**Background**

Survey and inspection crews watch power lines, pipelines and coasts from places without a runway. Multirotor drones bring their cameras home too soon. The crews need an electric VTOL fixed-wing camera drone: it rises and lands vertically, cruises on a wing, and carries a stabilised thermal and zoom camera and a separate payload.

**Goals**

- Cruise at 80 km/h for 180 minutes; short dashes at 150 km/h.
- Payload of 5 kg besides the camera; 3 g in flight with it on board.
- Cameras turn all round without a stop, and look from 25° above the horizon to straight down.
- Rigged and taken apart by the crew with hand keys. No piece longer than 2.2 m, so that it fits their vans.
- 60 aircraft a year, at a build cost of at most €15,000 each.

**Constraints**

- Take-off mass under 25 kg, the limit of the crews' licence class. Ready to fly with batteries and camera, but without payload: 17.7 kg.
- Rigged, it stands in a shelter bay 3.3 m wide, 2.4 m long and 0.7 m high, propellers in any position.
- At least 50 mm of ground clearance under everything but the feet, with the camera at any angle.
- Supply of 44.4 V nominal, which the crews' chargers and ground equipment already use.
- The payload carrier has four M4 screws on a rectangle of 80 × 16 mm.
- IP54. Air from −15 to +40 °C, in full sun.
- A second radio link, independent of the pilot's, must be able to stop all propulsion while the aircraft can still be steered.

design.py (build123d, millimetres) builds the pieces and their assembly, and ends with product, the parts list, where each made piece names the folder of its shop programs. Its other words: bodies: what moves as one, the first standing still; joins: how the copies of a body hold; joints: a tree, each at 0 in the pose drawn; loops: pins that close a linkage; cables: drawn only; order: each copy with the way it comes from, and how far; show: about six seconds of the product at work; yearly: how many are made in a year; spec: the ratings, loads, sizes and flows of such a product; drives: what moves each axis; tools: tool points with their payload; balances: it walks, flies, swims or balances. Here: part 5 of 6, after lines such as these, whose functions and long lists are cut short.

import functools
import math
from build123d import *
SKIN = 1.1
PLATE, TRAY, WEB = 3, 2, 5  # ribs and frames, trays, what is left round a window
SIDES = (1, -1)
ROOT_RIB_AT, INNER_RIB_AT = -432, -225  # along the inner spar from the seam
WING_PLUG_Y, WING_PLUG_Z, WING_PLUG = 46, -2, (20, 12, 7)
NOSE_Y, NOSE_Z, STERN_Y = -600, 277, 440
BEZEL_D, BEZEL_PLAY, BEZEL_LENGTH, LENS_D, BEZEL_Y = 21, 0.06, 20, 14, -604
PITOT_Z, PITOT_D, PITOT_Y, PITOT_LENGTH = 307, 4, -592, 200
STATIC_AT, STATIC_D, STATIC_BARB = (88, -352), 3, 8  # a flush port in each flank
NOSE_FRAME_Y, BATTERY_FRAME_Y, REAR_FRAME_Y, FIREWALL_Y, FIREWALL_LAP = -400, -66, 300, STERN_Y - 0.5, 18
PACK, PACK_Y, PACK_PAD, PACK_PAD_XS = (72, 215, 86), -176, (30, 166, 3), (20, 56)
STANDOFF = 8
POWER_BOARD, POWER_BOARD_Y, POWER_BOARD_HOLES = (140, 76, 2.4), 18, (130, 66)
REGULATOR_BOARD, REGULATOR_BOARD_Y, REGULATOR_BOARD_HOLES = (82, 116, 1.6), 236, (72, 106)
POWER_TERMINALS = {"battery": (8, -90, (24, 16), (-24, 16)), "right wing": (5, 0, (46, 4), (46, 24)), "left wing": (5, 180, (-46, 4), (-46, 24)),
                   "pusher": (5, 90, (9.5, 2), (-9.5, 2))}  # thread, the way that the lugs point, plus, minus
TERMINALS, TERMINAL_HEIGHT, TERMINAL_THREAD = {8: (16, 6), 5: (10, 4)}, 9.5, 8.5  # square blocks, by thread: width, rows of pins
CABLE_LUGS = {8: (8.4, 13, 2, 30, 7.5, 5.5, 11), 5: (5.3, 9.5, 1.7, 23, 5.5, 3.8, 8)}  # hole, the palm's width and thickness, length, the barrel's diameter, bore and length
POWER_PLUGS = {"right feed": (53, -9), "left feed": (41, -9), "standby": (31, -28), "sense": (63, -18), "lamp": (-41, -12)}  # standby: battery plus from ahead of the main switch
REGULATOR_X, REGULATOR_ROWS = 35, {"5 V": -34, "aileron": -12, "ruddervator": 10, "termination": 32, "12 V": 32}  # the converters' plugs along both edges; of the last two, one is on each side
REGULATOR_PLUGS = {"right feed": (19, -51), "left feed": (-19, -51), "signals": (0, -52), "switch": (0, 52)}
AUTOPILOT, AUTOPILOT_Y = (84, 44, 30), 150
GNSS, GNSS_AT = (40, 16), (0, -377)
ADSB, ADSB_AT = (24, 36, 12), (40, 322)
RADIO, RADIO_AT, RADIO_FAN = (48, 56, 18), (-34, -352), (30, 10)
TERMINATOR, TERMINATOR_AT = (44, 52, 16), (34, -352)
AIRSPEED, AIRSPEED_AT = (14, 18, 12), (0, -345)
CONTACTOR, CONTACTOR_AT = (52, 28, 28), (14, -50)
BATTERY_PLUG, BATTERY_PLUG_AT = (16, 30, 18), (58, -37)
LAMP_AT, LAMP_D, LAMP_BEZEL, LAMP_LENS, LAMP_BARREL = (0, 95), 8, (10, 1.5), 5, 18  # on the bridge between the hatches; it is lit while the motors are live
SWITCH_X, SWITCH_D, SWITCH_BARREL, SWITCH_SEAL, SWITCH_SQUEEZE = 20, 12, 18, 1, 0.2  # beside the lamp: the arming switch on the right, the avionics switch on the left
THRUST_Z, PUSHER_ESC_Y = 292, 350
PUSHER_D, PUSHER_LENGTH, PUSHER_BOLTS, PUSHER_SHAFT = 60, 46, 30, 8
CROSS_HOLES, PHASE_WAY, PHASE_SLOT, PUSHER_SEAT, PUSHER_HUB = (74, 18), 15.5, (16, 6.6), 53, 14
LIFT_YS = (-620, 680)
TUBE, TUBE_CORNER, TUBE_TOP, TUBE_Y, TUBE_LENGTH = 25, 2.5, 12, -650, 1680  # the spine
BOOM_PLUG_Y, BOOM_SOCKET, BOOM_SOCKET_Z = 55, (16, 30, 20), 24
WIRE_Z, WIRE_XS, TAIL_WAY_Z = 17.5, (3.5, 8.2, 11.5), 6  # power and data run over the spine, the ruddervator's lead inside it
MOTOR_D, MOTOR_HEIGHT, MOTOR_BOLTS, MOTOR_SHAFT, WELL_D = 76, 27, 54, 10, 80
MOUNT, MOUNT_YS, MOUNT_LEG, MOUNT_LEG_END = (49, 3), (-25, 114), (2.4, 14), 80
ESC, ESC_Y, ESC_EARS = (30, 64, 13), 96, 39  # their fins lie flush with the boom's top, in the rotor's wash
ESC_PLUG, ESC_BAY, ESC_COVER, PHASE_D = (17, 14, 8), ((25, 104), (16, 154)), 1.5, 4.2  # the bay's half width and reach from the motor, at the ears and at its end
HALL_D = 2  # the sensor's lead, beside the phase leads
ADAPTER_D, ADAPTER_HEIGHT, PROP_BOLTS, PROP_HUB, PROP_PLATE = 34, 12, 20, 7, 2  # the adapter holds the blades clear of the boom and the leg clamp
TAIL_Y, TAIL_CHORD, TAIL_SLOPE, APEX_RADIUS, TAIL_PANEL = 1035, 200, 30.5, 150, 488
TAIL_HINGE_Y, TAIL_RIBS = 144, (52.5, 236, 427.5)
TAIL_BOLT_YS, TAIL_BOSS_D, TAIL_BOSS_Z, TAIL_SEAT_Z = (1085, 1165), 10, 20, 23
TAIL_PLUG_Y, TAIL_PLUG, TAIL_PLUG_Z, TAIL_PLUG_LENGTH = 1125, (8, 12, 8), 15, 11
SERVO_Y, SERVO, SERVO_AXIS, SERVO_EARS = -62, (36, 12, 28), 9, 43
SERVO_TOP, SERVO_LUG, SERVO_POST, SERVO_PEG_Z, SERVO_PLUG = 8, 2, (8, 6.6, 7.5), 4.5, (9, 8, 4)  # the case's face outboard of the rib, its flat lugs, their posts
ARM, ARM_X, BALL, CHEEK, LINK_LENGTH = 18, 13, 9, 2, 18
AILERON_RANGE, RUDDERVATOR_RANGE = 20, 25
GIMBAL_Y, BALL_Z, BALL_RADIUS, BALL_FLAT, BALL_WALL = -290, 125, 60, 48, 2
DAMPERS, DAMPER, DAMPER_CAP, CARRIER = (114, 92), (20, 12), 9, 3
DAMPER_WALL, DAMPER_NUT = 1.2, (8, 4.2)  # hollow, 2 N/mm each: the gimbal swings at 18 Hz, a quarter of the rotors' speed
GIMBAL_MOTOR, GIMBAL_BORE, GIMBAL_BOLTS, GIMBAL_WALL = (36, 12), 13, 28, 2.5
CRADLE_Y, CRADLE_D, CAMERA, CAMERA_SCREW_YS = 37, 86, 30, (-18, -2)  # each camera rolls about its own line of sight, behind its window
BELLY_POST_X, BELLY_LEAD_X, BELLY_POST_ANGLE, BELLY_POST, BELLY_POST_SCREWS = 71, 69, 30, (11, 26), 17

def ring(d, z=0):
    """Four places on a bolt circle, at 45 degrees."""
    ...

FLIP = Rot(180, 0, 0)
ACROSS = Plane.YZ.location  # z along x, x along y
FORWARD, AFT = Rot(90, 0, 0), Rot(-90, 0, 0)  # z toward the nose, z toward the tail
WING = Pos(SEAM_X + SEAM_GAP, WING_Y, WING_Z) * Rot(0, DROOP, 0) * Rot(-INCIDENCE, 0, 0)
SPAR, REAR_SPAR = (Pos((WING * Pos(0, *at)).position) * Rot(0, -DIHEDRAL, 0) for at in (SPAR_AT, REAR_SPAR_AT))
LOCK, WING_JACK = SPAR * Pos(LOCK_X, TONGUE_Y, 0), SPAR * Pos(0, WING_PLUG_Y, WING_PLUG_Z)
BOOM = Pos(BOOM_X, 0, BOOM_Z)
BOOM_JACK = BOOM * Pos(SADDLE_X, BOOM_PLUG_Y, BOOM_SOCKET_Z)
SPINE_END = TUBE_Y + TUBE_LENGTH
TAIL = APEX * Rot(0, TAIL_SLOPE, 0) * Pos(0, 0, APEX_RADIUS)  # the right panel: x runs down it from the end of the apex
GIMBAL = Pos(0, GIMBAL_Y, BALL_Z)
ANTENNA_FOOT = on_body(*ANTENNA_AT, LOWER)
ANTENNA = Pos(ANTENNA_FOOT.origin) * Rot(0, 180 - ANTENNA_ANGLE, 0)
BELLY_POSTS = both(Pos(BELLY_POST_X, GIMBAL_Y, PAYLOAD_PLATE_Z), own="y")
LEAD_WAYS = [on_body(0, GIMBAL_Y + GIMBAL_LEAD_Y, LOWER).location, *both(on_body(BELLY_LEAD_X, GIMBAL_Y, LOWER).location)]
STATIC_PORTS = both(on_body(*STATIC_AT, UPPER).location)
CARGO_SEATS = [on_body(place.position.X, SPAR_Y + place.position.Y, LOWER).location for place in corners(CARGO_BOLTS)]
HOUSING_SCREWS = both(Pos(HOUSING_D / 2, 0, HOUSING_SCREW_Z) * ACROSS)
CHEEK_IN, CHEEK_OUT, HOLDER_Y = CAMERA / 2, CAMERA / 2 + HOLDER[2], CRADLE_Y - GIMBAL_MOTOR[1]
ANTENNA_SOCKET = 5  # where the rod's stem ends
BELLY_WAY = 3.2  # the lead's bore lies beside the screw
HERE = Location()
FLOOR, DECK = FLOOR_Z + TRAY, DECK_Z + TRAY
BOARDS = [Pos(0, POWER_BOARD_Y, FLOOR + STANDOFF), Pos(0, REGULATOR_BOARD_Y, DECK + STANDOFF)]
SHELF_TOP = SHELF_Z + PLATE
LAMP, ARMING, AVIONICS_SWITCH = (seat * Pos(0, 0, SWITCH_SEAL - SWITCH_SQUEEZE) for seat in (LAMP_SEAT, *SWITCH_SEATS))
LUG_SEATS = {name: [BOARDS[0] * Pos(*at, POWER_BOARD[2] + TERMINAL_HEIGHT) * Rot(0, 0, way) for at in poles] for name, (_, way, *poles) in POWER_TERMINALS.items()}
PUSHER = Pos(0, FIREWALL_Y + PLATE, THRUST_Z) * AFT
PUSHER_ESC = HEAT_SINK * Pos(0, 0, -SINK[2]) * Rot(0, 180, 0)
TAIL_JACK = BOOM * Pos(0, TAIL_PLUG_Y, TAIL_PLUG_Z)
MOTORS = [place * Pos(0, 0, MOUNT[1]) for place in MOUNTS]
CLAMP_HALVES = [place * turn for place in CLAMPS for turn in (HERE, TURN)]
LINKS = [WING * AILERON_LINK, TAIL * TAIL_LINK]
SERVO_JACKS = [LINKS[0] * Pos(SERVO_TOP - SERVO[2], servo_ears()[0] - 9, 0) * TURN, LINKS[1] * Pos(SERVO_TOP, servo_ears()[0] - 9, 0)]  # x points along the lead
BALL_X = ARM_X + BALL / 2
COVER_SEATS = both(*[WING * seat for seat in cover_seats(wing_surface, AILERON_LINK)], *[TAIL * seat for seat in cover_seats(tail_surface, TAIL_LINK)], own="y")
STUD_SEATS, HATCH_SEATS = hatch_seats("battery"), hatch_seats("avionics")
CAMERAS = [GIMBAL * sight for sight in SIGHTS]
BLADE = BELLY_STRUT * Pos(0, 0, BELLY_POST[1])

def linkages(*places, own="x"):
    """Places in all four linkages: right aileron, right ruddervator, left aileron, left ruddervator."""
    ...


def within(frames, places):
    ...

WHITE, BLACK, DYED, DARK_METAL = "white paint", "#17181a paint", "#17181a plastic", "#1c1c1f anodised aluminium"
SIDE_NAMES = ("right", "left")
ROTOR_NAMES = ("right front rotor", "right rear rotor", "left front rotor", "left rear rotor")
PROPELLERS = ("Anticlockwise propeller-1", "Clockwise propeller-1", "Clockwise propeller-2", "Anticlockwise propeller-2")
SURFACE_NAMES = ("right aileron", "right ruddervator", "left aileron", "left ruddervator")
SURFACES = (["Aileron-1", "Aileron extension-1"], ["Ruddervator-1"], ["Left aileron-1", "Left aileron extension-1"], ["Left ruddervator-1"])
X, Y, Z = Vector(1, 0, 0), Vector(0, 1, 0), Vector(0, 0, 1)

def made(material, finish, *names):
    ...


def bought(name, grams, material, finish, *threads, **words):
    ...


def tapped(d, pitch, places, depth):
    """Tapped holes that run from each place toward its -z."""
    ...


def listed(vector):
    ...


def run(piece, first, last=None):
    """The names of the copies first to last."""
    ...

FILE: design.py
def set_of(piece, k, count=1):
    """The copies that belong to side, rotor or linkage k."""
    return run(piece, k * count + 1, (k + 1) * count)


def handed(piece, k):
    return [f"Left {piece.lower()}-1" if k else f"{piece}-1"]


def on_side(vector, k):
    return Vector(SIDES[k] * vector.X, vector.Y, vector.Z)


def joined(kind, these, those):
    return [[a, b, kind] for a in these for b in those]


LIFT_MOTOR = "brushless outrunner motor 6812, 170 rpm/V, 12S, 2.4 kW, 4 x M4 on 54, with Hall sensor"
PUSHER_MOTOR = "brushless outrunner motor 5232, 210 rpm/V, 12S, 3 kW, 4 x M4 on 30"
CONTROLLER_NAME = "sealed brushless motor controller 12S, 80 A, CAN, with plugs, an input limit of 70 A, a Hall sensor input and propeller parking"
RADIO_NAME = "data and video radio 2.4 and 5 GHz, 12 V 10 W, with its cooling fan and payload plug"
SERVO_NAME = "sealed wing servo 12 mm, 8 V, 2 N m, 3.5 A at stall, steel gears, with flat lugs, arm and plug"
LINK_NAME = "ball link M3 with ball for M2"
GIMBAL_MOTOR_NAME = "hollow-shaft gimbal motor 36 x 12, 12 V, 0.1 N m, with driver and magnetic encoder"
SLIP_RING_NAME = "capsule slip ring 12.5, 12 ways, 2 A"
BATTERY_CONNECTOR = "anti-spark battery connector, 2 poles, 200 A, 400 A peak"
LAMP_NAME = "panel indicator lamp 8 mm, LED, 24 V DC, red"
CARBON = ("carbon fibre", "#1a1a1c plastic")

PIECES = {
    **made("PC", WHITE, "Upper shell", "Battery hatch", "Boom top", "Cone top", "Upper wing skin", "Left upper wing skin", "Upper tail skin"),
    **made("PC", BLACK, "Lower shell", "Boom bottom", "Cone bottom", "Lower wing skin", "Left lower wing skin", "Lower tail skin", "Left lower tail skin"),
    **made("PA12", WHITE, "Avionics hatch", "Wing tip", "Left wing tip", "Aileron", "Left aileron", "Aileron extension", "Left aileron extension",
           "Ruddervator", "Left ruddervator", "Tail foot", "Left tail foot", "Front controller cover", "Rear controller cover"),
    **made("PA12", DYED, "Battery sill", "Battery sill extension", "Avionics sill", "Boom rib", "Left boom rib", "Panel rib", "Left panel rib", "Wing servo cover", "Left wing servo cover", "Tail servo cover",
           "Plug collar", "Apex fairing", "Gimbal carrier", "Yoke", "Ball", "Ball face", "Cradle", "Antenna root", "Left antenna root", "Belly post", "Firewall", "Nose block", "Cover lug",
           "Cargo block", "Cone sleeve", "Servo post", "Ball back", "Slip ring bridge"),
    **made("phenolic laminate", "#6b4326 plastic", "Root rib", "Inner rib", "Nose frame", "Battery frame", "Front spar frame", "Rear spar frame", "Rear frame", "Battery tray", "Power tray",
           "Avionics tray", "Boom former", "Aileron rib", "Wing servo rib", "Tip rib", "Tail rib", "Tail servo rib", "Keel", "Inner aileron web", "Outer aileron web", "Tail web",
           "Nose shelf", "Battery stop", "Front box web", "Middle box web", "Rear box web", "Front trailing web", "Rear trailing web", "Front panel web", "Middle panel web", "Rear panel web"),
    **made("aluminium 6061-T6", "aluminium", "Spar joint", "Saddle block", "Boom bush", "Twist pin", "Tail bracket"),
    **made("aluminium 7075-T6", "aluminium", "Wing joiner", "Tail spar"),
    **made("aluminium 6061-T6", DARK_METAL, "Motor mount", "Motor cross", "Propeller adapter", "Propeller plate", "Gimbal post", "Payload plate", "Damper cap", "Tilt cap", "Idler cap", "Pitot tube", "Clamp half", "Heat sink", "Camera holder"),
    **made("aluminium 6061-T6", WHITE, "Nose bezel"),
    **made("aluminium 7075-T6", WHITE, "Leg"),
    **made("foam", "#303033 rubber", "Battery pad", "Autopilot pad", "Inlet filter", "Outlet filter"),
    **made("FR4", "green", "Power board", "Regulator board"),
    "Inner spar": bought("carbon tube 24.9 x 20.1 x 540, ground outside, bore chamfered", 142, *CARBON),
    "Inner rear spar": bought("carbon tube 9.9 x 8.1 x 420, ground outside", 16, *CARBON),
    "Outer spar": bought("carbon tube 21.9 x 20.1 x 520, ground outside", 48, *CARBON),
    "Outer rear spar": bought("carbon tube 9.9 x 8.1 x 800, ground outside", 32, *CARBON),
    "Tip spar": bought("carbon tube 11.9 x 10.1 x 585, ground outside", 28, *CARBON),
    "Tail rear spar": bought("carbon tube 7.9 x 6.1 x 455, ground outside", 14, *CARBON),
    "Boom spine": bought("square carbon tube 25 x 25 x 1, 1680 long, drilled", 241, *CARBON),
    **{name: bought("carbon sheet 0.4, fibres at 45 degrees, cut to 400 x 170", 42, *CARBON) for name in ("Upper doubler", "Lower doubler", "Left upper doubler", "Left lower doubler")},
    **{name: bought(f"glass-fibre tape 10 x 0.3, {length} long", grams, "glass fibre", "#c9d3b4 plastic")
       for tape, length, grams in (("Shell tape", 950, 5), ("Wing tape", 840, 4.5), ("Boom tape", 1850, 10)) for name in (tape, f"Left {tape.lower()}")},
    "Tail tape": bought("glass-fibre tape 15 x 0.3, 418 long", 3, "glass fibre", "#c9d3b4 plastic"),
    "Aileron hinge rod": bought("carbon rod 3 x 577", 6, *CARBON),
    "Tail hinge rod": bought("carbon rod 3 x 383", 4, *CARBON),
    "Lift motor base": bought(LIFT_MOTOR, 55, "aluminium", DARK_METAL, *tapped(4, 0.7, ring(MOTOR_BOLTS, 5), 5)),
    "Lift motor windings": bought(LIFT_MOTOR, 175, "copper", "copper"),
    "Lift motor bell": bought(LIFT_MOTOR, 120, "steel", DARK_METAL, *tapped(3, 0.5, ring(PROP_BOLTS, MOTOR_HEIGHT), 7)),
    "Anticlockwise propeller": bought("carbon propeller 24 x 7.2, anticlockwise", 55, *CARBON),
    "Clockwise propeller": bought("carbon propeller 24 x 7.2, clockwise", 55, *CARBON),
    "Pusher motor base": bought(PUSHER_MOTOR, 55, "aluminium", DARK_METAL, *tapped(4, 0.7, ring(PUSHER_BOLTS, 6), 6)),
    "Pusher motor windings": bought(PUSHER_MOTOR, 230, "copper", "copper"),
    "Pusher motor bell": bought(PUSHER_MOTOR, 165, "steel", DARK_METAL, {"male": True, "d": 8, "pitch": 1.25, "from": [0, 0, PUSHER_SEAT + PUSHER_HUB - 2], "to": [0, 0, PUSHER_SEAT + PUSHER_HUB + 14]}),
    "Pusher propeller": bought("carbon pusher propeller 18 x 14", 50, *CARBON),
    "Motor controller": bought(CONTROLLER_NAME, 60, "aluminium", DARK_METAL),
    "Controller plug": bought(CONTROLLER_NAME, 4, "PA6", "#e0b020 plastic"),
    "Servo": bought(SERVO_NAME, 30, "aluminium", DARK_METAL),
    "Servo arm": bought(SERVO_NAME, 4, "aluminium", DARK_METAL, *tapped(2, 0.4, [Pos(0, -ARM, ARM_X)], 2.5)),
    "Servo plug": bought(SERVO_NAME, 1, "PA6", DYED),
    "Link ball": bought(LINK_NAME, 0.8, "brass", "nickel"),
    "Ball link": bought(LINK_NAME, 0.4, "PA6", DYED, *tapped(3, 0.5, [Pos(LINK_LENGTH, 0, 0) * ACROSS], 10)),
    "Clamp liner": bought("rubber strip 38 x 1, EPDM", 9, "rubber EPDM", "black rubber"),
    "Battery gasket": bought("self-adhesive closed-cell foam strip 2.5 x 2, EPDM, 1190 long", 1.2, "foam", "black rubber"),
    "Avionics gasket": bought("self-adhesive closed-cell foam strip 2.5 x 2, EPDM, 750 long", 0.8, "foam", "black rubber"),
    "Sealing washer": bought("plastic washer M3, 3.2 x 7 x 0.5, nylon", 0.02, "pa66", "white nylon"),
    "Hatch stud": bought("captive quarter-turn stud 3 x 6, slotted head 9, with cross pin", 1.1, "stainless steel", WHITE),
    "Stud washer": bought("plastic washer M4, 4.3 x 9 x 0.8, nylon", 0.05, "pa66", "white nylon"),
    "Stud retainer": bought("split retaining ring for a 3 mm quarter-turn stud, nylon", 0.01, "pa66", "white nylon", flexible=True),
    "Stud receptacle": bought("sprung quarter-turn receptacle with detent, knurled 6.4 x 5, for melting into plastics", 0.8, "stainless steel", "steel"),
    "Gimbal grommet": bought("rubber grommet for a 12 mm hole, 12 x 8, 1 mm panel", 0.9, "rubber", "black rubber", flexible=True),
    "Lead grommet": bought("rubber grommet for an 8 mm hole, 8 x 5, 1 mm panel", 0.5, "rubber", "black rubber", flexible=True),
    "Phase sleeve": bought("silicone cable sleeve 12.5 x 10.5, 3 long", 0.2, "silicone", "black rubber"),
    "Cable sleeve": bought("silicone cable sleeve 5 x 3.6, 3.5 long", 0.1, "silicone", "black rubber"),
    "Drive sleeve": bought("silicone sleeve 7 x 4.9, 3 long", 0.1, "silicone", "black rubber"),
    "Key plug": bought("silicone blanking plug for a 5.5 mm hole", 0.1, "silicone", "black rubber"),
    "Back gasket": bought("self-adhesive closed-cell foam ring 89 x 81 x 1, EPDM", 0.2, "foam", "black rubber"),
    "Boom washer": bought("large washer ISO 7093 M6, 18 x 6.4 x 1.6", 2.8, "stainless steel", "steel"),
    "Static port": bought("flush static port with a barb for 3 mm hose", 0.3, "aluminium", WHITE),
    "Battery pack": bought("semi-solid lithium battery 6S 22.2 V 36 Ah 10 C, with protection and thermistor", 2800, "lithium pouch cells", "#2d3138 plastic"),
    "Battery strap": bought("hook-and-loop strap 20 x 560", 10, "fabric", "#b3261e plastic", flexible=True),
    "Battery socket": bought(BATTERY_CONNECTOR, 17, "PA6", "#e0b020 plastic"),
    "Battery plug": bought(BATTERY_CONNECTOR, 17, "PA6", "#e0b020 plastic"),
    "Main switch": bought("solid-state main switch 60 V 250 A, 450 A for 15 s, with precharge through 10 ohms, current sensor, short-circuit trip at 700 A, and an enable loop with restart interlock", 90, "aluminium", DARK_METAL),

    "Battery terminal": bought("board power terminal M8, 16 x 16, 36 pins, 350 A", 17, "brass", "tin", *tapped(8, 1.25, [Pos(0, 0, TERMINAL_HEIGHT)], TERMINAL_THREAD)),
    "Motor terminal": bought("board power terminal M5, 10 x 10, 16 pins, 160 A", 6, "brass", "tin", *tapped(5, 0.8, [Pos(0, 0, TERMINAL_HEIGHT)], TERMINAL_THREAD)),
    "Battery lug": bought("bare ring terminal 16 mm2, M8", 4.5, "copper, tinned", "tin"),
    "Motor lug": bought("bare ring terminal 6 mm2, M5", 2.2, "copper, tinned", "tin"),
    "Boom socket": bought("sealed blind-mate panel socket, rear entry, 2 poles 150 A and 6 pins 5 A", 17, "PA6", DYED),
    "Boom plug": bought("sealed blind-mate angle plug with ears, contacts floating 1 mm, 2 poles 150 A and 6 pins 5 A, right-hand", 21, "PA6", DYED),
    "Left boom plug": bought("sealed blind-mate angle plug with ears, contacts floating 1 mm, 2 poles 150 A and 6 pins 5 A, left-hand", 21, "PA6", DYED),
    "Wing socket": bought("sealed blind-mate socket, 3 pins 5 A, long", 2, "PA6", DYED),
    "Wing plug": bought("sealed blind-mate plug, contacts floating 1 mm, 3 pins 5 A, long", 2, "PA6", DYED),
    "Tail socket": bought("sealed blind-mate socket, 3 pins 5 A, short", 1, "PA6", DYED),
    "Tail plug": bought("sealed blind-mate plug, contacts floating 1 mm, 3 pins 5 A, short", 2, "PA6", DYED),
    "Autopilot": bought("autopilot 5 V 4 W, two supply inputs, three inertial sensors, CAN and servo outputs", 75, "aluminium", "#d8701c plastic"),
    "Navigation receiver": bought("multiband satellite receiver with compass, 5 V 1 W", 35, "ABS", DYED),
    "Traffic receiver": bought("ADS-B receiver, 5 V 0.5 W", 15, "ABS", "#2a4c8c plastic"),
    "Radio": bought(RADIO_NAME, 80, "aluminium", "aluminium"),
    "Radio fan": bought(RADIO_NAME, 8, "ABS", DYED),
    "Gimbal plug": bought(RADIO_NAME, 1, "PA6", DYED),
    "Termination unit": bought("flight termination unit 4G/5G, 5 V 2 W, with its own cell, charging input and status output", 55, "ABS", "#b3261e plastic"),
    "Airspeed sensor": bought("air data sensor, 5 V, with one pitot and two static nipples", 6, "ABS", DYED),
    "Nose camera": bought("pilot's camera, 12 V 1 W", 12, "ABS", "#08090b plastic"),
    **{name: bought(f"sealed latching push-button M12, {rating}", 8, "stainless steel", finish, {"male": True, "d": SWITCH_D, "pitch": 0.75, "from": [0, 0, 0], "to": [0, 0, -12]})
       for name, rating, finish in (("Arming switch", "24 V 2 A", WHITE), ("Avionics switch", "two gold break contacts, 24 V 0.1 A", "steel"))},
    "Lamp bezel": bought(LAMP_NAME, 4.1, "brass, nickel-plated", "nickel", {"male": True, "d": LAMP_D, "pitch": 0.75, "from": [0, 0, 0], "to": [0, 0, -16]}),
    "Lamp lens": bought(LAMP_NAME, 0.06, "pc", "red plastic"),
    "Lamp seal": bought("rubber washer 11 x 8 x 1, EPDM", 0.05, "rubber EPDM", "black rubber"),
    "Lamp nut": bought("panel nut M8 x 0.75", 0.6, "brass", "nickel", *tapped(LAMP_D, 0.75, [Pos(0, 0, 2)], 2)),
    "Switch seal": bought("rubber washer 16 x 12 x 1, EPDM", 0.1, "rubber EPDM", "black rubber"),
    "Switch nut": bought("panel nut M12 x 0.75", 2, "brass", "nickel", *tapped(SWITCH_D, 0.75, [Pos(0, 0, 2.5)], 2.5)),
    "Antenna": bought("glass-fibre rod antenna 2.4 and 5 GHz, 200 long, with sprung foot", 22, "glass fibre", DYED),
    "Blade antenna": bought("blade antenna 4G/5G", 4, "ABS", DYED),
    "Damper": bought("hollow silicone isolator 20 x 12, 2 N/mm, M4 female both ends", 4, "silicone", "black rubber", *tapped(4, 0.7, [FLIP, Pos(0, 0, DAMPER[1])], DAMPER_NUT[1])),
    "Gimbal stator": bought(GIMBAL_MOTOR_NAME, 24, "aluminium", DARK_METAL, *tapped(2.5, 0.45, ring(GIMBAL_BOLTS, 3.8), 3.8)),
    "Gimbal rotor": bought(GIMBAL_MOTOR_NAME, 18, "steel", DARK_METAL, *tapped(2.5, 0.45, ring(GIMBAL_BOLTS, GIMBAL_MOTOR[1]), 4)),
    "Slip ring": bought(SLIP_RING_NAME, 5, "ABS", DYED),
    "Slip ring rotor": bought(SLIP_RING_NAME, 1, "ABS", DYED),
    "Thermal camera": bought("thermal camera 640 x 512, 5 V 1.2 W", 45, "aluminium", DARK_METAL, *tapped(2.5, 0.45, [Pos(CHEEK_IN, y, 0) * ACROSS for y in CAMERA_SCREW_YS], 4)),
    "Zoom camera": bought("zoom camera 11x, 12 V 3 W", 70, "aluminium", "#08090b plastic", *tapped(2.5, 0.45, [Pos(CHEEK_IN, y, 0) * ACROSS for y in CAMERA_SCREW_YS], 4)),
    "Thermal window": bought("germanium window 34 x 1.5", 7, "germanium", "#6d6f78 paint"),
    "Zoom window": bought("glass window 20 x 1.5", 1, "glass", "clear"),
    "Gimbal controller": bought("gimbal controller 12 V for four motors, with inertial sensor and a 5 V 1 A output", 10, "aluminium", "#2a4c8c plastic"),
    "Standoff": bought("brass spacer M3 x 8, tapped through", 1.4, "brass", "brass", *tapped(3, 0.5, [Pos(0, 0, STANDOFF)], STANDOFF)),
    **{name: {"bought": "BEARING 6800"} for name in ("Idler inner ring", "Idler outer ring")},
    **{name: {"bought": standard} for name, standard in {
        "Motor screw": "ISO4762 M4x8", "Propeller screw": "ISO7380 M3x25", "Boom bolt": "ISO4762 M6x35", "Lock screw": "ISO4762 M4x20", "Spar bolt": "ISO4762 M5x45",
        "Servo screw": "TAPPING 2.2x9.5", "Arm screw": "ISO4762 M2x12", "Horn screw": "ISO4762 M2x16", "Tray screw": "ISO7380 M3x8", "Board screw": "ISO7380 M3x5", "Hatch screw": "ISO7380 M3x6",
        "Tail screw": "ISO7380 M4x10", "Upper damper screw": "ISO7380 M4x6", "Lower damper screw": "ISO7380 M4x16", "Gimbal screw": "ISO7380 M2.5x5", "Clamp screw": "ISO7380 M3x10",
        "Post screw": "ISO10642 M3x8", "Cross bolt": "ISO4762 M3x35", "Blanking screw": "ISO7380 M4x6", "Back screw": "TAPPING 2.2x13",
        "Holder screw": "ISO7380 M2.5x6", "Plug screw": "ISO7380 M3x6", "Power board screw": "ISO7380 M3x6", "Battery terminal screw": "ISO4762 M8x10", "Motor terminal screw": "ISO7380 M5x8",
        "Cover screw": "TAPPING 2.2x6.5", "Small nut": "ISO4032 M2", "Cross nut": "ISO10511 M3", "Lock nut": "ISO4032 M3", "Spar nut": "ISO7040 M5", "Pusher nut": "ISO7040 M8",
        "Pusher washer": "ISO7089 M8", "Pushrod": "ROD M3x40", "Hatch insert": "INSERT M3x4", "Plug insert": "INSERT M3x4", "Frame insert": "INSERT M4x6"}.items()},
    **{name: {"bought": standard, "finish": "zinc steel"} for name, standard in {"Leg bolt": "ISO4762 M4x20", "Leg nut": "ISO4032 M4", "Tapping screw": "TAPPING 2.2x9.5"}.items()},
}

# ---- What moves

BODIES = {
    "airframe": [],
    **{name: [*set_of("Lift motor bell", k), *set_of("Propeller adapter", k), PROPELLERS[k], *set_of("Propeller plate", k), *set_of("Propeller screw", k, 4)] for k, name in enumerate(ROTOR_NAMES)},
    "pusher": ["Pusher motor bell-1", "Pusher propeller-1", "Pusher washer-1", "Pusher nut-1"],
    **{f"{name} arm": [*set_of("Servo arm", k), set_of("Link ball", k, 2)[0], *set_of("Arm screw", k)] for k, name in enumerate(SURFACE_NAMES)},
    **{f"{name} rod": [*set_of("Ball link", k, 2), *set_of("Lock nut", k, 2), *set_of("Pushrod", k)] for k, name in enumerate(SURFACE_NAMES)},
    **{name: [*SURFACES[k], set_of("Link ball", k, 2)[1], *set_of("Horn screw", k), *set_of("Small nut", k)] for k, name in enumerate(SURFACE_NAMES)},
    "yoke": ["Yoke-1", "Gimbal rotor-1", "Slip ring rotor-1", "Drive sleeve-1", "Gimbal stator-2", "Tilt cap-1", "Idler cap-1", "Cable sleeve-1", "Idler inner ring-1", *run("Gimbal screw", 5, 12), *run("Tapping screw", 1, 8)],
    "ball": ["Ball-1", "Ball face-1", "Thermal window-1", "Zoom window-1", "Ball back-1", "Back gasket-1", "Cradle-1", "Gimbal controller-1", "Gimbal rotor-2", "Idler outer ring-1", *run("Gimbal stator", 3, 4),
             *run("Key plug", 1, 4), *run("Back screw", 1, 4), *run("Gimbal screw", 13, 24)],
    **{name.lower(): [f"{name}-1", *set_of("Camera holder", k), *set_of("Gimbal rotor", k + 2), *set_of("Holder screw", k, 6)]
       for k, name in enumerate(("Thermal camera", "Zoom camera"))},
}


def hinge(name, on, moves, place, travel=None):
    """A hinge about the z axis of a place."""
    return {"name": name, "type": "hinge", "on": on, "moves": moves, "at": listed(place.position), "axis": listed(Plane(place).z_dir), **({"range": list(travel)} if travel else {})}


SERVO_AXES, ARM_PINS, HINGE_LINES, HORN_PINS = (linkages(Pos(BALL_X, y, z) * ACROSS) for y, z in ((SERVO_Y, 0), (SERVO_Y, -ARM), (0, 0), (0, -ARM)))
JOINTS = [
    *[hinge(name, "airframe", name, place) for name, place in zip(ROTOR_NAMES, MOTORS)],
    hinge("pusher", "airframe", "pusher", PUSHER),
    *[joint for k, (name, travel) in enumerate(zip(SURFACE_NAMES, 2 * (AILERON_RANGE, RUDDERVATOR_RANGE))) for joint in (
        hinge(name, "airframe", f"{name} arm", SERVO_AXES[k], (-travel, travel)),
        hinge(f"{name} rod", f"{name} arm", f"{name} rod", ARM_PINS[k]),  # a ball link that swings in one plane
        hinge(f"{name} hinge", "airframe", name, HINGE_LINES[k]))],
    hinge("pan", "airframe", "yoke", GIMBAL),
    hinge("tilt", "yoke", "ball", GIMBAL * ACROSS, (-30, 90)),
    hinge("thermal roll", "ball", "thermal camera", CAMERAS[0] * FORWARD, (-30, 30)),
    hinge("roll", "ball", "zoom camera", CAMERAS[1] * FORWARD, (-30, 30)),
]

# ---- Joins
# Clamp liners, battery pads and inlet filters are self-adhesive.
# The skins grow with heat and the spars hardly do, so each spar of wing and tail is bonded at one place and slides in its other ribs and sockets.
# Likewise a boom's shell is tied to the spine only by the two collars at its middle; formers and sleeve slide on it.
# The motor mounts are bolted, and bedded in a heat-proof elastic adhesive that takes up the holes' play.

SHELLS, BATTERY_SILLS = ["Upper shell-1", "Lower shell-1"], ["Battery sill-1", "Battery sill extension-1"]
BOX_WEBS, WING_WEBS = ([f"{place} {kind} web" for place in ("Front", "Middle", "Rear")] for kind in ("box", "panel"))
TRAILING_WEBS = ["Front trailing web", "Rear trailing web"]


def side_joins(k):
    one = lambda *pieces: [f"{piece}-{k + 1}" for piece in pieces]
    boom_rib, panel_rib, foot = (handed(piece, k) for piece in ("Boom rib", "Panel rib", "Tail foot"))
    skins, boom, cone = handed("Upper wing skin", k) + handed("Lower wing skin", k), one("Boom top", "Boom bottom"), one("Cone top", "Cone bottom")
    ribs, tail_ribs = one("Aileron rib", "Wing servo rib", "Tip rib"), set_of("Tail rib", k, 2) + one("Tail servo rib")
    collars, tail_skins = set_of("Plug collar", k, 2), ["Upper tail skin-1", *handed("Lower tail skin", k)]
    doublers, box_webs, panel_webs = handed("Upper doubler", k) + handed("Lower doubler", k), one(*BOX_WEBS), one(*WING_WEBS)
    bonds = [
        (one("Inner spar"), ["Spar joint-1"] + one("Root rib")), (one("Inner rear spar"), boom_rib), (one("Root rib", "Inner rib") + boom_rib, SHELLS),
        (one(*TRAILING_WEBS), SHELLS + one("Root rib", "Inner rib") + boom_rib),
        (one("Root rib"), ["Front spar frame-1", "Rear spar frame-1", "Rear frame-1"]), (set_of("Boom bush", k, 2) + one("Wing socket"), boom_rib),
        (doublers[:1], SHELLS[:1]), (doublers[1:], SHELLS[1:]), (box_webs, doublers + one("Root rib", "Inner rib") + boom_rib), (one("Inner rib"), doublers), (handed("Shell tape", k), SHELLS),
        (handed("Antenna root", k), SHELLS[1:]), (one("Static port"), SHELLS[:1]), (set_of("Battery pad", k, 2), ["Battery tray-1"]), (one("Battery socket"), ["Power tray-1"]),
        (collars + set_of("Saddle block", k, 2) + set_of("Motor mount", k, 2) + one("Tail bracket"), one("Boom spine")), (collars, boom[1:]),
        (set_of("Boom former", k, 6), boom), (boom[:1], boom[1:]), (cone[:1], cone[1:]), (one("Boom tape", "Left boom tape", "Cone sleeve"), boom + cone), (one("Tail plug"), one("Tail bracket")),
        (skins[:1], skins[1:]), (ribs + panel_rib + panel_webs + handed("Wing tip", k) + handed("Wing tape", k), skins), (panel_webs, ribs[:1]), (panel_webs[1:], ribs[1:2]),
        (set_of("Cover lug", 2 * k, 2), skins[1:]), (one("Inner aileron web", "Outer aileron web"), skins),
        (one("Outer spar"), panel_rib + one("Wing joiner")), (one("Outer rear spar"), panel_rib + one("Twist pin")), (one("Tip spar"), ribs[:1]),
        (one("Wing plug"), panel_rib), (one("Aileron hinge rod"), ribs[2:]), (handed("Aileron extension", k), handed("Aileron", k)),
        (set_of("Servo post", 2 * k, 2), ribs[1:2]), (set_of("Servo post", 2 * k + 1, 2), tail_ribs[2:]),
        (tail_ribs + foot, tail_skins), (tail_ribs[:1], ["Tail spar-1", "Apex fairing-1"]), (one("Tail rear spar"), foot), (tail_skins[1:], tail_skins[:1]), (one("Tail tape"), tail_skins),
        (set_of("Cover lug", 2 * k + 1, 2), tail_skins[1:]), (set_of("Tail web", k, 2), tail_skins),
        (one("Tail hinge rod"), tail_ribs[1:2]), (one("Tail socket"), foot)]
    return [*[join for these, those in bonds for join in joined("glue", these, those)],
            *joined("press", one("Frame insert") + set_of("Plug insert", k, 2), boom_rib), *[[insert_, collar, "press"] for insert_, collar in zip(set_of("Plug insert", k + 2, 2), collars)],
            *joined("clamp", one("Antenna"), handed("Antenna root", k)),
            *joined("tie", run("Battery strap", 1, 2), one("Battery pack")), *joined("glue", set_of("Clamp liner", k, 2), boom),
            *[join for n in (2 * k, 2 * k + 1) for join in joined("clamp", set_of("Clamp half", n, 2), set_of("Clamp liner", n))]]


JOINS = [
    *joined("glue", SHELLS[:1], SHELLS[1:]),
    *joined("glue", ["Nose frame-1", "Front spar frame-1", "Rear spar frame-1", "Firewall-1", "Nose block-1"], SHELLS),
    *joined("glue", ["Battery frame-1"], [SHELLS[1], "Battery tray-1", "Power tray-1"]),
    *joined("glue", run("Keel", 1, 2), [SHELLS[1], "Battery tray-1", "Power tray-1", "Battery frame-1", "Front spar frame-1"]),
    *joined("glue", [*BATTERY_SILLS, "Avionics sill-1"], SHELLS[:1]),
    *joined("press", run("Stud receptacle", 1, 5), BATTERY_SILLS[:1]), *joined("press", run("Stud receptacle", 6, 8), BATTERY_SILLS[1:]),
    *[[f"Hatch stud-{n}", f"{piece}-{n}", "snap"] for n in range(1, len(STUD_SEATS) + 1) for piece in ("Stud retainer", "Stud receptacle")], ["Lamp lens-1", "Lamp bezel-1", "glue"],
    *joined("press", run("Hatch insert", 1, 6), ["Avionics sill-1"]),
    *joined("press", run("Frame insert", 3, 6), ["Firewall-1"]),
    *joined("press", run("Frame insert", 7, 10), ["Cargo block-1"]),
    *joined("solder", run("Battery terminal", 1, 2) + run("Motor terminal", 1, 6), ["Power board-1"]),
    ["Apex fairing-1", "Upper tail skin-1", "glue"],
    *joined("glue", ["Cargo block-1"], [SHELLS[1], "Front spar frame-1", "Rear spar frame-1"]), ["Heat sink-1", SHELLS[1], "glue"],
    *joined("glue", ["Battery stop-1"], ["Battery tray-1", *run("Keel", 1, 2)]), *joined("glue", ["Nose frame-1", "Navigation receiver-1", "Airspeed sensor-1"], ["Nose shelf-1"]),
    *joined("glue", run("Inlet filter", 1, 2), SHELLS[1:]), *joined("glue", run("Outlet filter", 1, 2), ["Firewall-1"]), ["Phase sleeve-1", "Motor cross-1", "glue"],
    *joined("glue", ["Battery gasket-1"], BATTERY_SILLS), ["Avionics gasket-1", "Avionics sill-1", "glue"],
    *joined("glue", ["Nose frame-1", "Radio-1", "Termination unit-1"], ["Battery tray-1"]),
    *joined("glue", ["Front spar frame-1", "Main switch-1"], ["Power tray-1"]),
    *joined("glue", ["Rear spar frame-1", "Rear frame-1", "Firewall-1", "Autopilot pad-1", "Traffic receiver-1"], ["Avionics tray-1"]),
    ["Rear frame-1", SHELLS[1], "glue"], ["Autopilot-1", "Autopilot pad-1", "glue"], *joined("glue", ["Nose block-1", "Nose camera-1"], ["Nose bezel-1"]), *joined("glue", ["Pitot tube-1"], ["Nose block-1", "Nose frame-1"]),
    *joined("press", ["Slip ring rotor-1", "Yoke-1"], ["Drive sleeve-1"]), *joined("press", run("Key plug", 1, 4), ["Ball-1"]), ["Back gasket-1", "Ball back-1", "glue"],
    ["Ball face-1", "Ball-1", "glue"], ["Idler outer ring-1", "Ball-1", "glue"], *joined("glue", ["Idler inner ring-1", "Cable sleeve-1"], ["Idler cap-1"]),
    ["Gimbal controller-1", "Cradle-1", "glue"], *joined("glue", ["Thermal window-1", "Zoom window-1"], ["Ball face-1"]),
    *side_joins(0), *side_joins(1),
]

# ---- Order of assembly


def put(names, way=None, travel=60):
    names = [names] if isinstance(names, str) else names
    return {"put": names, **({"from": listed(way), "travel": travel} if way is not None else {})}


def group(name, steps, way=None, travel=60):
    """Built aside, then put in."""
    return [{"group": name, "steps": steps}, put(f"@{name}", way, travel)]


def normals(names, places, travel=30):
    """Each along its own axis."""
    return [put(name, Plane(place).z_dir, travel) for name, place in zip(names, places)]


def standoff_steps(k):
    return [put(set_of("Standoff", k, 4), Z), put(set_of("Board screw", k + 1, 4), -Z)]


def controller(k):
    return set_of("Motor controller", k) + set_of("Controller plug", k, 2)


def inner_wing_steps(k):
    out, up = on_side(Plane(SPAR).x_dir, k), on_side(Plane(SPAR).z_dir, k)
    end = [put(handed("Boom rib", k)), put(set_of("Boom bush", k, 2), -Z), put(set_of("Boom washer", k, 2), Z), put(set_of("Plug insert", k, 2), -Z), put(set_of("Wing socket", k), out), put(set_of("Frame insert", k), -up)]
    return [put(set_of("Inner spar", k), out, 120), put(set_of("Root rib", k), out, 450), put(set_of("Inner rib", k), out, 250), put(set_of("Inner rear spar", k), out, 480),
            *group(f"{SIDE_NAMES[k]} boom rib", end, out), put([f"{web}-{k + 1}" for web in BOX_WEBS + TRAILING_WEBS], up, 90)]


def frame_steps():
    battery = [put("Battery tray-1"), put(run("Gimbal post", 1, 4), -Z), put(run("Post screw", 1, 4), Z), put([*run("Battery pad", 1, 4), "Battery stop-1", "Termination unit-1"], Z), put(["Radio-1", "Radio fan-1", "Gimbal plug-1"], Z)]
    power = [put("Power tray-1"), *standoff_steps(0), put("Main switch-1", Z), *[put([*set_of("Battery socket", k), *set_of("Battery plug", k)], Z) for k in (0, 1)]]
    avionics = [put("Avionics tray-1"), *standoff_steps(1), put(["Autopilot pad-1", "Traffic receiver-1"], Z), put("Autopilot-1", Z)]
    nose = [put("Nose frame-1"), put("Nose shelf-1", Y), put(["Navigation receiver-1", "Airspeed sensor-1"], Z)]
    cargo = [put("Cargo block-1"), *normals(run("Frame insert", 7, 10), CARGO_SEATS, 12)]
    return [put("Spar joint-1"), put("Front spar frame-1", -Y), *group("cargo block", cargo, Y), put("Rear spar frame-1", Y), put("Spar bolt-1", -Y), put("Spar nut-1", Y),
            *group("power bay", power, -Y), put("Battery frame-1", -Y), *group("battery bay", battery, -Y), *group("nose frame", nose, -Y, 90), put("Keel-1", X), put("Keel-2", -X),
            *group("avionics bay", avionics, Y), put("Rear frame-1", -Z, 100), *group("firewall", [put("Firewall-1"), put(run("Frame insert", 3, 6), Y)], Y), *inner_wing_steps(0), *inner_wing_steps(1)]


def fuselage_steps():
    """The boards and the pusher's controller go in through the hatches, and the booms' sockets with their ready-made leads from below, after the shells are bonded."""
    back = [put("Upper shell-1"), put([*BATTERY_SILLS, "Avionics sill-1", "Upper doubler-1", "Left upper doubler-1"], -Z, 150), *normals(run("Hatch insert", 1, 6) + run("Stud receptacle", 1, 8), within(HATCH_SEATS, [FLIP]) + STUD_SEATS, 12),
            *[step for seal, part, nut_, place in (("Lamp seal-1", ["Lamp bezel-1", "Lamp lens-1"], "Lamp nut-1", LAMP), ("Switch seal-1", "Arming switch-1", "Switch nut-1", ARMING), ("Switch seal-2", "Avionics switch-1", "Switch nut-2", AVIONICS_SWITCH))
              for step in normals([seal, part, nut_], [place, place, place * FLIP])], *normals(run("Static port", 1, 2), within(STATIC_PORTS, [FLIP]))]
    power = [put("Power board-1"), put(run("Battery terminal", 1, 2) + run("Motor terminal", 1, 6), Z)]
    belly = [put("Lower shell-1"), put([*run("Inlet filter", 1, 2), "Lower doubler-1", "Left lower doubler-1", "Shell tape-1", "Left shell tape-1"], Z), *normals(["Heat sink-1"], [PUSHER_ESC]),
             *normals(["Gimbal grommet-1", *run("Lead grommet", 1, 2)], LEAD_WAYS)]
    pusher = [put("Motor cross-1"), put("Phase sleeve-1", Y), put(["Pusher motor base-1", "Pusher motor windings-1", "Pusher motor bell-1"], Y), put(run("Motor screw", 17, 20), -Y)]
    return [*frame_steps(), put("Outlet filter-1", X), put("Outlet filter-2", -X), *group("belly", belly, -Z, 160), *group("nose camera", [put("Nose block-1"), put("Nose bezel-1", -Y), put("Nose camera-1", Y)], Z, 120), *group("back", back, Z, 160), put("Pitot tube-1", -Y, 230),
            put(run("Boom socket", 1, 2), -Z), put(run("Plug screw", 1, 4), -Z), *group("power board", power, Z, 130), put("Regulator board-1", Z, 130), put(run("Power board screw", 1, 4) + run("Board screw", 1, 4), Z, 130),
            put(run("Battery lug", 1, 2) + run("Motor lug", 1, 6), Z, 130), put(run("Battery terminal screw", 1, 2) + run("Motor terminal screw", 1, 6), Z, 130), put(controller(4), Z, 110), *normals(run("Board screw", 13, 14), [PUSHER_ESC] * 2, 100),
            *normals(run("Blanking screw", 1, 4), CARGO_SEATS), *group("pusher", pusher, Y), put(run("Motor screw", 21, 24), Y),
            *[step for k in (0, 1) for step in (put(handed("Antenna root", k), on_side(ANTENNA_FOOT.z_dir, k)), put(set_of("Antenna", k), on_side(Plane(ANTENNA).z_dir, k)))],
            put(run("Tapping screw", 11, 14), -Y, 30)]


def boom_steps(k):
    formers, collars, blocks, out = set_of("Boom former", k, 6), set_of("Plug collar", k, 2), set_of("Saddle block", k, 2), on_side(X, k)
    keel = [put(set_of("Boom bottom", k)), put(set_of("Boom tape", k) + set_of("Left boom tape", k), Z), put(set_of("Cone bottom", k), -Z)]
    bracket = [put(set_of("Tail bracket", k)), put(set_of("Tail plug", k), Z)]
    steps = [put(set_of("Boom spine", k)), put(collars[0], -Y, 720), put(collars[1], Y, 1000), put(set_of("Plug insert", k + 2, 2), Z), put(blocks[0], -Y, 700), put(blocks[1], Y, 900),
             *[put(name, -Y, 500) for name in formers[3::-1]], *[put(name, Y, 650) for name in formers[4:] + set_of("Cone sleeve", k)],
             put(set_of("Motor mount", k, 2), Z), put(set_of("Cross bolt", k, 6), out), put(set_of("Cross nut", k, 6), -out), *group(f"{SIDE_NAMES[k]} tail bracket", bracket, Y),
             *group(f"{SIDE_NAMES[k]} boom bottom", keel, -Z), put(set_of("Boom top", k) + set_of("Cone top", k), Z, 80), put(handed("Boom plug", k), Z), put(set_of("Plug screw", k + 2, 2), Z)]
    for n in (2 * k, 2 * k + 1):
        halves = CLAMP_HALVES[2 * n:2 * n + 2]
        steps += [put([f"Lift motor {part}-{n + 1}" for part in ("base", "windings", "bell")], Z), put(set_of("Motor screw", n, 4), -Z),
                  put(controller(n), Z), put(set_of(("Front controller cover", "Rear controller cover")[n % 2], k), Z), put(set_of("Tray screw", n + 2, 2), Z), {"put": set_of("Clamp liner", n), "in_place": "wound"},
                  *normals(set_of("Clamp half", n, 2), within(halves, [ACROSS]), 50), put(set_of("Leg", n), -Z), *normals(set_of("Clamp screw", n, 2), within(halves, [ACROSS])),
                  *normals(set_of("Leg bolt", n, 2), within(halves, [ACROSS])), *normals(set_of("Leg nut", n, 2), within(halves, [ACROSS * FLIP]))]
    return steps


def servo_rib_steps(rib, n):
    return [put(rib), put(set_of("Servo post", n, 2), Plane(SERVO_AXES[n]).z_dir, 20)]


def linkage_steps(n, cover):
    """The servo goes in through its hatch, after the skins are bonded."""
    out, down, aft = Plane(SERVO_AXES[n]).z_dir, *(on_side(way, n // 2) for way in (-Plane(LINKS[n % 2]).z_dir, Plane(LINKS[n % 2]).y_dir))
    ends = [put(copies, way, 20) for nut, link, ball, way in zip(*(set_of(piece, n, 2) for piece in ("Lock nut", "Ball link", "Link ball")), (-aft, aft)) for copies in (nut, [link, ball])]
    return [put(set_of("Servo", n) + set_of("Servo arm", n) + set_of("Servo plug", n), down), put(set_of("Servo screw", n, 2), down, 30), put(cover, down),
            *normals(set_of("Cover screw", n, 2), COVER_SEATS[2 * n:2 * n + 2]), *group(f"{SURFACE_NAMES[n]} pushrod", [put(set_of("Pushrod", n)), *ends], down, 30), put(set_of("Arm screw", n) + set_of("Horn screw", n), out, 25), put(set_of("Small nut", n), -out, 10)]


def panel_steps(k):
    out, aft, up, along = (on_side(way, k) for way in (Plane(WING).x_dir, Plane(WING).y_dir, Plane(WING).z_dir, Plane(SPAR).x_dir))
    aileron = [put(handed("Aileron", k)), put(handed("Aileron extension", k), -out)]
    return [put(handed("Panel rib", k)), put(set_of("Outer spar", k) + set_of("Outer rear spar", k), out), put(set_of("Wing joiner", k) + set_of("Twist pin", k), -out, 200), put(set_of("Wing plug", k), -along),
            put(set_of("Aileron rib", k), out, 600), *group(f"{SIDE_NAMES[k]} wing servo rib", servo_rib_steps(set_of("Wing servo rib", k), 2 * k), out, 330), put(set_of("Tip rib", k), out), put(set_of("Tip spar", k), out, 620),
            put([f"{web}-{k + 1}" for web in WING_WEBS], up), put(handed("Lower wing skin", k), -up), put(handed("Wing tape", k) + set_of("Inner aileron web", k) + set_of("Outer aileron web", k) + set_of("Cover lug", 2 * k, 2), up), put(handed("Upper wing skin", k), up),
            *group(f"{SIDE_NAMES[k]} aileron", aileron, aft, 100), put(set_of("Aileron hinge rod", k), out, 660),
            put(handed("Wing tip", k), out), *linkage_steps(2 * k, handed("Wing servo cover", k))]


def tail_steps():
    steps, skins, later = [put("Tail spar-1")], [], []
    for k in (0, 1):
        out, down = on_side(Plane(TAIL).x_dir, k), on_side(-Plane(TAIL).z_dir, k)
        ribs, foot = set_of("Tail rib", k, 2), [put(handed("Tail foot", k)), put(set_of("Tail socket", k), -Z)]
        steps += [put(ribs[0], out, 480), *group(f"{SIDE_NAMES[k]} tail servo rib", servo_rib_steps(set_of("Tail servo rib", k), 2 * k + 1), out, 310), put(ribs[1], out, 100), put(set_of("Tail rear spar", k), out, 480)]
        skins += [put(handed("Lower tail skin", k), down), put(set_of("Tail tape", k) + set_of("Tail web", k, 2) + set_of("Cover lug", 2 * k + 1, 2), -down)]
        later += [put(handed("Ruddervator", k), Y, 100), put(set_of("Tail hinge rod", k), out, 480), *group(f"{SIDE_NAMES[k]} tail foot", foot, out), *linkage_steps(2 * k + 1, set_of("Tail servo cover", k))]
    return [*steps, put("Apex fairing-1", -Z, 330), *skins, put("Upper tail skin-1", Z, 330), *later]


def gimbal_steps():
    """The idler cap is screwed tight last, when the ball already turns on the tilt motor."""
    motor = lambda k: set_of("Gimbal stator", k) + set_of("Gimbal rotor", k)
    screws = lambda k: set_of("Gimbal screw", k, 4)
    held = [set_of("Holder screw", k, 6) for k in (0, 1)]
    face = [put("Ball face-1"), put(["Thermal window-1", "Zoom window-1"], -Y)]
    cradle = [put("Cradle-1"), put(motor(2), -Y), put(motor(3), -Y), put(screws(4) + screws(5), Y), put(run("Camera holder", 1, 2), -Y), put(held[0][:4] + held[1][:4], -Y, 90),
              put(["Thermal camera-1", "Zoom camera-1"], -Y, 90), put(held[0][4:] + held[1][4:], X), put("Gimbal controller-1", -X)]
    ball = [put("Ball-1"), put(["Idler inner ring-1", "Idler outer ring-1"], -X), *group("ball face", face, -Y)]
    return [put("Yoke-1"), put("Drive sleeve-1", Z), put(motor(0), Z), put(screws(1), -Z, 120), put("Gimbal carrier-1", Z), put(screws(0), Z), put(["Slip ring-1", "Slip ring rotor-1"], Z), put("Slip ring bridge-1", Z),
            *normals(run("Tapping screw", 9, 10), HOUSING_SCREWS, 15), *group("ball", ball, -Z, 120), put(motor(1), X), put(screws(3), -X, 130), put(run("Key plug", 1, 4), -X),
            put("Tilt cap-1", X), put(screws(2) + run("Tapping screw", 1, 4), X), *group("idler", [put("Idler cap-1"), put("Cable sleeve-1", Z, 30)], -X), put(run("Tapping screw", 5, 8), -X),
            *group("cradle", cradle, Y, 120), *group("ball back", [put("Ball back-1"), put("Back gasket-1", -Y)], Y), put(run("Back screw", 1, 4), Y)]


def payload_plate_steps():
    screws = [run("Tapping screw", first, first + 2) for first in (15, 18)]
    return [put("Payload plate-1"), put(run("Damper", 1, 4) + run("Belly post", 1, 2), -Z), put(run("Upper damper screw", 1, 4) + screws[0][:2] + screws[1][:2], Z),
            *normals(run("Blade antenna", 1, 2), within(BELLY_POSTS, [BLADE])), *normals([three[2] for three in screws], within(BELLY_POSTS, [BLADE]))]


ORDER = [
    *fuselage_steps(),
    *group("payload plate", payload_plate_steps(), -Z), put(run("Tray screw", 1, 4), -Z),
    *group("gimbal", gimbal_steps(), -Z), put(run("Damper cap", 1, 4), -Z), put(run("Lower damper screw", 1, 4), -Z),
    *[step for k in (0, 1) for step in (*group(f"{SIDE_NAMES[k]} boom", boom_steps(k), -Z), put(set_of("Boom bolt", k, 2), Z, 80))],
    *group("tail", tail_steps(), Z), put(run("Tail screw", 1, 4), Z),
    *[step for k in (0, 1) for step in (*group(f"{SIDE_NAMES[k]} outer wing", panel_steps(k), on_side(Plane(SPAR).x_dir, k), 230), put(set_of("Lock screw", k), on_side(Plane(SPAR).z_dir, k)))],
    put(run("Battery pack", 1, 2), Z, 150), {"put": run("Battery strap", 1, 2), "in_place": "wound"},
    put(["Battery gasket-1", "Avionics gasket-1"], Z), *normals(run("Stud retainer", 1, 8), STUD_SEATS), put(["Battery hatch-1", "Avionics hatch-1"], Z),
    *normals(run("Sealing washer", 1, 6) + run("Stud washer", 1, 8), HATCH_SEATS + STUD_SEATS), *normals(run("Hatch screw", 1, 6), HATCH_SEATS),
    *[{**step, "turn": {"at": listed(seat.position), "axis": step["from"], "angle": 90}} for step, seat in zip(normals(run("Hatch stud", 1, 8), STUD_SEATS), STUD_SEATS)],
    put(run("Propeller adapter", 1, 4), Z), put(list(PROPELLERS), Z), put(run("Propeller plate", 1, 4), Z), put(run("Propeller screw", 1, 16), Z),
    put("Pusher propeller-1", Y), put("Pusher washer-1", Y), put("Pusher nut-1", Y),
]

# ---- Cables

RED, BLUE, GREY, CLEAR_HOSE = "#c0281e rubber", "#2a56b0 rubber", "#77787c rubber", "#d8dde0 rubber"
POLES = (RED, "black rubber")


def lead(d, finish, *corners_, frame=HERE, side=0, bodies=("airframe",), bend=3.5):
    """A cable from corner to corner, bent to a radius of so many diameters; bodies names what carries each corner, the last one all further ones."""
    spots = [on_side((frame * Pos(corner)).position, side) for corner in corners_]
    ways = [(b - a).normalized() for a, b in zip(spots, spots[1:])]
    carriers = [*bodies, *bodies[-1:] * len(spots)]
    through = [(carriers[0], spots[0], ways[0])]
    for k, (before, after) in enumerate(zip(ways, ways[1:]), 1):
        reach = max(bend * d * math.tan(math.radians(before.get_angle(after)) / 2), d)
        through += [(carriers[k], spots[k] - before * reach, before), (carriers[k], spots[k] + after * reach, after)]
    through += [(carriers[len(spots) - 1], spots[-1], ways[-1])]
    return {"d": d, "finish": finish, "through": [[body, listed(at), listed(way)] for body, at, way in through]}


def ribbon(d, across, *corners_, cores=(*POLES, GREY), **words):
    return [lead(d, colour, *[Vector(corner) + across * d * (k - (len(cores) - 1) / 2) for corner in corners_], **words) for k, colour in enumerate(cores)]


def pad_at(board_, at, lift=0):
    return (BOARDS[board_] * Pos(*at, (POWER_BOARD, REGULATOR_BOARD)[board_][2] + lift)).position


def riser(point, z):
    """A point and the corner straight above it."""
    return [Vector(point), Vector(point[0], point[1], z) if isinstance(point, tuple) else Vector(point.X, point.Y, z)]


def lug_mouths(name):
    """Where plus and minus enter their lugs."""
    _, wide, _, length, barrel, *_ = CABLE_LUGS[POWER_TERMINALS[name][0]]
    return [(seat * Pos(length - wide / 2, 0, barrel / 2)).position for seat in LUG_SEATS[name]]


def supply_leads():
    """The right pack's plus goes to the switch and its minus to the left pack's plus, whose socket is turned half round."""
    (x, y), end, plug_top = BATTERY_PLUG_AT, PACK_Y + PACK[1] / 2, FLOOR + BATTERY_PLUG[2] + 14
    inner, (plus, minus), switch, z = x - BATTERY_PLUG[0] / 2, lug_mouths("battery"), CONTACTOR_AT[1] + CONTACTOR[1] / 2, FLOOR + 13.5
    heavy = functools.partial(lead, 8, bend=3)
    packs = [heavy(POLES[(k + n) % 2], (x, end, high), (x, y + shift, high), (x, y + shift, plug_top), side=k) for k in (0, 1) for n, (shift, high) in enumerate(((-6, 316), (6, 328)))]
    return [*packs, heavy(RED, (inner, y - 6, z), (CONTACTOR_AT[0] + CONTACTOR[0] / 2, y - 6, z)), heavy(BLUE, (inner, y + 8, FLOOR + 5), (-inner, y + 8, FLOOR + 5)),
            heavy(RED, (plus.X, switch, plus.Z), plus), heavy(POLES[1], (-inner, y - 6, z), (minus.X, y - 6, minus.Z), minus),
            lead(3, RED, (POWER_PLUGS["standby"][0], switch, 272), *riser(pad_at(0, POWER_PLUGS["standby"]), 272)[::-1])]


def rail_at(name, k):
    return pad_at(1, (SIDES[k] * REGULATOR_X, REGULATOR_ROWS[name]))

def avionics_leads():
    pilot, block, bay, back = DECK + PACK_PAD[2] + 16, DECK + PACK_PAD[2] + AUTOPILOT[2], DECK + 6, AUTOPILOT_Y + AUTOPILOT[1] / 2
    radio, terminator, switch, air = FLOOR + RADIO[2], FLOOR + TERMINATOR[2], FLOOR + CONTACTOR[2], SHELF_TOP + AIRSPEED[2] / 2
    down = lambda point, z: riser(point, z)[::-1]
    behind = lambda place, barrel: [(place * Pos(0, 0, -depth)).position for depth in (barrel, 40)]
    barb = lambda more: (STATIC_PORTS[0] * Pos(0, 0, -SKIN - STATIC_BARB - more)).position
    return [
        *[lead(4, RED, *riser(pad_at(0, POWER_PLUGS[f"{name} feed"]), 313), (side * 22, 120, 313), *down(pad_at(1, REGULATOR_PLUGS[f"{name} feed"]), 313)) for name, side in zip(SIDE_NAMES, SIDES)],
        *[lead(3, RED, *riser(rail_at("5 V", k), 304), *down((side * 32, 164, pilot), 304)) for k, side in enumerate(SIDES)],
        lead(3, GREY, *riser(pad_at(1, REGULATOR_PLUGS["signals"]), 318), *down((0, 160, block), 318)),
        lead(2, GREY, *riser(pad_at(0, POWER_PLUGS["sense"]), 310), (-12, 60, 310), *down((-12, 138, block), 310)),
        lead(3, RED, *riser(rail_at("12 V", 1), 330), (-48, 66, 330), (-82, -10, 304), (-82, -292, 304), *down((-55, -332, radio), 296)),
        lead(2, GREY, *riser((-28, 134, pilot), 320), (-48, 66, 320), (-82, -10, 296), (-82, -292, 296), *down((-55, -345, radio), 286)),
        *ribbon(1.2, X, *riser((28, 134, pilot), 320), (48, 66, 320), (82, -10, 308), (82, -296, 308), (22, -330, 353), *down((6, GNSS_AT[1] + 10, SHELF_TOP + GNSS[1]), 353)),
        lead(2, GREY, *riser((-6, GNSS_AT[1] + 10, SHELF_TOP + GNSS[1]), 353), *down((-2, AIRSPEED_AT[1], SHELF_TOP + AIRSPEED[2]), 353)),
        lead(2, GREY, *riser((50, -340, terminator), 302), (82, -292, 302), (82, -18, 302), (30, -18, 302), *down((30, -45, switch), 302)),
        lead(2, GREY, *riser((10, -45, switch), 318), *down((10, 145, block), 318)),
        lead(2, RED, *behind(ARMING, SWITCH_BARREL), *down((2, -45, switch), 326)),
        *ribbon(1.3, X, *behind(LAMP, LAMP_BARREL), *down(pad_at(0, POWER_PLUGS["lamp"]), 326), cores=POLES),
        lead(2, GREY, *behind(AVIONICS_SWITCH, SWITCH_BARREL), *down(pad_at(1, REGULATOR_PLUGS["switch"]), 326)),
        lead(2, RED, *riser(rail_at("termination", 0), 332), (46, 66, 332), (87, -10, 314), (87, -120, 296), (87, -292, 296), *down((52, -350, terminator), 290)),
        lead(2, GREY, *riser((34, 131, pilot), 314), (56, 66, 314), (82, -10, 291), (82, -292, 291), *down((40, -350, terminator), 284)),
        lead(2, GREY, (ADSB_AT[0] + 6, ADSB_AT[1] - ADSB[1] / 2, bay), (ADSB_AT[0] + 6, back + 10, bay), (39, back + 4, bay), (39, back, bay + 1)),
        lead(2, GREY, (0, BEZEL_Y + BEZEL_LENGTH + 14, NOSE_Z), (0, -540, NOSE_Z), (-30, -420, 266), (-30, RADIO_AT[1] - RADIO[1] / 2, 260)),
        lead(4, CLEAR_HOSE, (0, PITOT_Y + PITOT_LENGTH, PITOT_Z), (0, -318, PITOT_Z), (0, -318, air + 1), (0, AIRSPEED_AT[1] + AIRSPEED[1] / 2, air + 1)),
        *[lead(4, CLEAR_HOSE, barb(0), barb(14), (30, AIRSPEED_AT[1], air), (AIRSPEED[0] / 2, AIRSPEED_AT[1], air), side=k) for k in (0, 1)],
        *[lead(2.5, POLES[1], *riser((x, y, radio), 281), (86, -298, 281), (86, -170, 281), *[ANTENNA_FOOT.offset(depth).origin for depth in (-26, ANTENNA_SOCKET - 1)], side=k) for k, (x, y) in enumerate(((-13, -345), (55, -362)))],
        *[lead(1.5, POLES[1], *riser((x, -330, terminator), 271), *down((BELLY_LEAD_X, GIMBAL_Y, 238), 271), *[(BELLY_POSTS[0] * BLADE * Pos(BELLY_WAY, 0, z)).position for z in (-BELLY_POST[1] - 2, 0)], side=k)
          for k, x in enumerate((44, -16))]]


def pusher_leads():
    """Plus and minus lie close together, so that their fields cancel; the phase leads go by a short way from the controller through the firewall."""
    front, rear = ((PUSHER_ESC * Pos(0, way * (ESC[1] / 2 + ESC_PLUG[1]), ESC_PLUG[2] / 2 + 1)).position for way in (-1, 1))
    low, way_z = pad_at(0, (0, 0), 2.25).Z, THRUST_Z - PHASE_WAY
    return [*[lead(4.5, colour, at, at + Y * 6, (side * 2.3, at.Y + 30, low), (side * 2.3, front.Y, low)) for at, colour, side in zip(lug_mouths("pusher"), POLES, SIDES)],
            lead(2, GREY, (7, AUTOPILOT_Y + AUTOPILOT[1] / 2, DECK + 5), (7, 205, DECK + 4), (7, 240, low), (7, front.Y, low)),
            *ribbon(4.5, X, rear, rear + Y * 9, (0, FIREWALL_Y - 14, way_z), (0, FIREWALL_Y + PLATE + 8, way_z), cores=[BLUE] * 3)]


def side_leads(k):
    pilot, low, hall = DECK + PACK_PAD[2] + 16, TUBE_TOP + MOUNT[1] + PHASE_D / 2, (3 * PHASE_D + HALL_D) / 2
    back = (BOOM_JACK * Pos(0, 0, BOOM_SOCKET[2])).position
    socket_ = lambda y: [(back.X - 36, y, back.Z + 17), (back.X, y, back.Z + 17), (back.X, y, back.Z)]
    jack = lambda x: (WING_JACK * Pos(x, 0, 0)).position
    servo = lambda n, x, y=0: (SERVO_JACKS[n] * Pos(SERVO_PLUG[0] + x, y, 0)).position
    leads = [lead(5.4, colour, at, (80, at.Y, at.Z), (112, y, 297), *socket_(y), side=k, bend=3) for at, y, colour in zip(lug_mouths("right wing"), (46, 52), POLES)]
    leads += [lead(3, GREY, *riser((38, 138, pilot), 324), (62, 59, 324), (112, 59, 303), *socket_(59), side=k),
              lead(3, RED, *riser(rail_at("ruddervator", 0), 322), (60, 130, 326), (68, 64, 326), (112, 64, 303), *socket_(64), side=k),
              *ribbon(1.3, Y, *riser(rail_at("aileron", 0), 298), (80, jack(0).Y, 298), jack(ROOT_RIB_AT - 15), jack(-1 - WING_PLUG[0]), side=k),
              *ribbon(1.3, Y, jack(13), jack(30), servo(0, 260), servo(0, 110, -18), servo(0, 60, 12), servo(0, 14), servo(0, 0), side=k)]
    for way, y in zip((-1, 1), LIFT_YS):
        start, end = BOOM_PLUG_Y + way * BOOM_SOCKET[1] / 2, y - way * (ESC_Y + ESC[1] / 2 + ESC_PLUG[1])
        leads += [lead(d, colour, (x, start, WIRE_Z), (x, start + way * 120, WIRE_Z), (x - WIRE_XS[1], start + way * 170, WIRE_Z), (x - WIRE_XS[1], end, WIRE_Z), frame=BOOM, side=k) for d, x, colour in zip((4.5, 4.5, 2), WIRE_XS, (*POLES, GREY))]
        leads += ribbon(PHASE_D, X, *[(0, y - way * reach, low) for reach in (ESC_Y - ESC[1] / 2 - ESC_PLUG[1], MOTOR_BOLTS / 2 + 4.8)], cores=[BLUE] * 3, frame=BOOM, side=k)
        leads += [lead(HALL_D, GREY, *[(hall, y - way * reach, low) for reach in (ESC_Y - ESC[1] / 2 - ESC_PLUG[1], MOTOR_BOLTS / 2 + 4)], frame=BOOM, side=k)]
    return [*leads,
            *ribbon(1.3, X, (0, BOOM_PLUG_Y, TUBE_TOP + 0.5), (0, BOOM_PLUG_Y, -6), (0, 760, -6), (0, 900, TAIL_WAY_Z), (0, SPINE_END + 4, TAIL_WAY_Z),
                    *[(x, TAIL_BOLT_YS[0] + y, TUBE_TOP + 1) for x, y in ((0, -36), (7.3, -8), (7.3, 8), (0, 26))], (0, TAIL_PLUG_Y - TAIL_PLUG[1] / 2, TUBE_TOP + 1), frame=BOOM, side=k),
            *ribbon(1.3, Y, *[(TAIL_JACK * Pos(x, 0, 4.5)).position for x in (-TAIL_PLUG[0] / 2, -34)], (TAIL * Pos(TAIL_RIBS[2], TAIL_PLUG_Y - TAIL_Y, 0)).position,
                    servo(1, 120, 40), servo(1, 60, -12), servo(1, 14), servo(1, 0), side=k)]
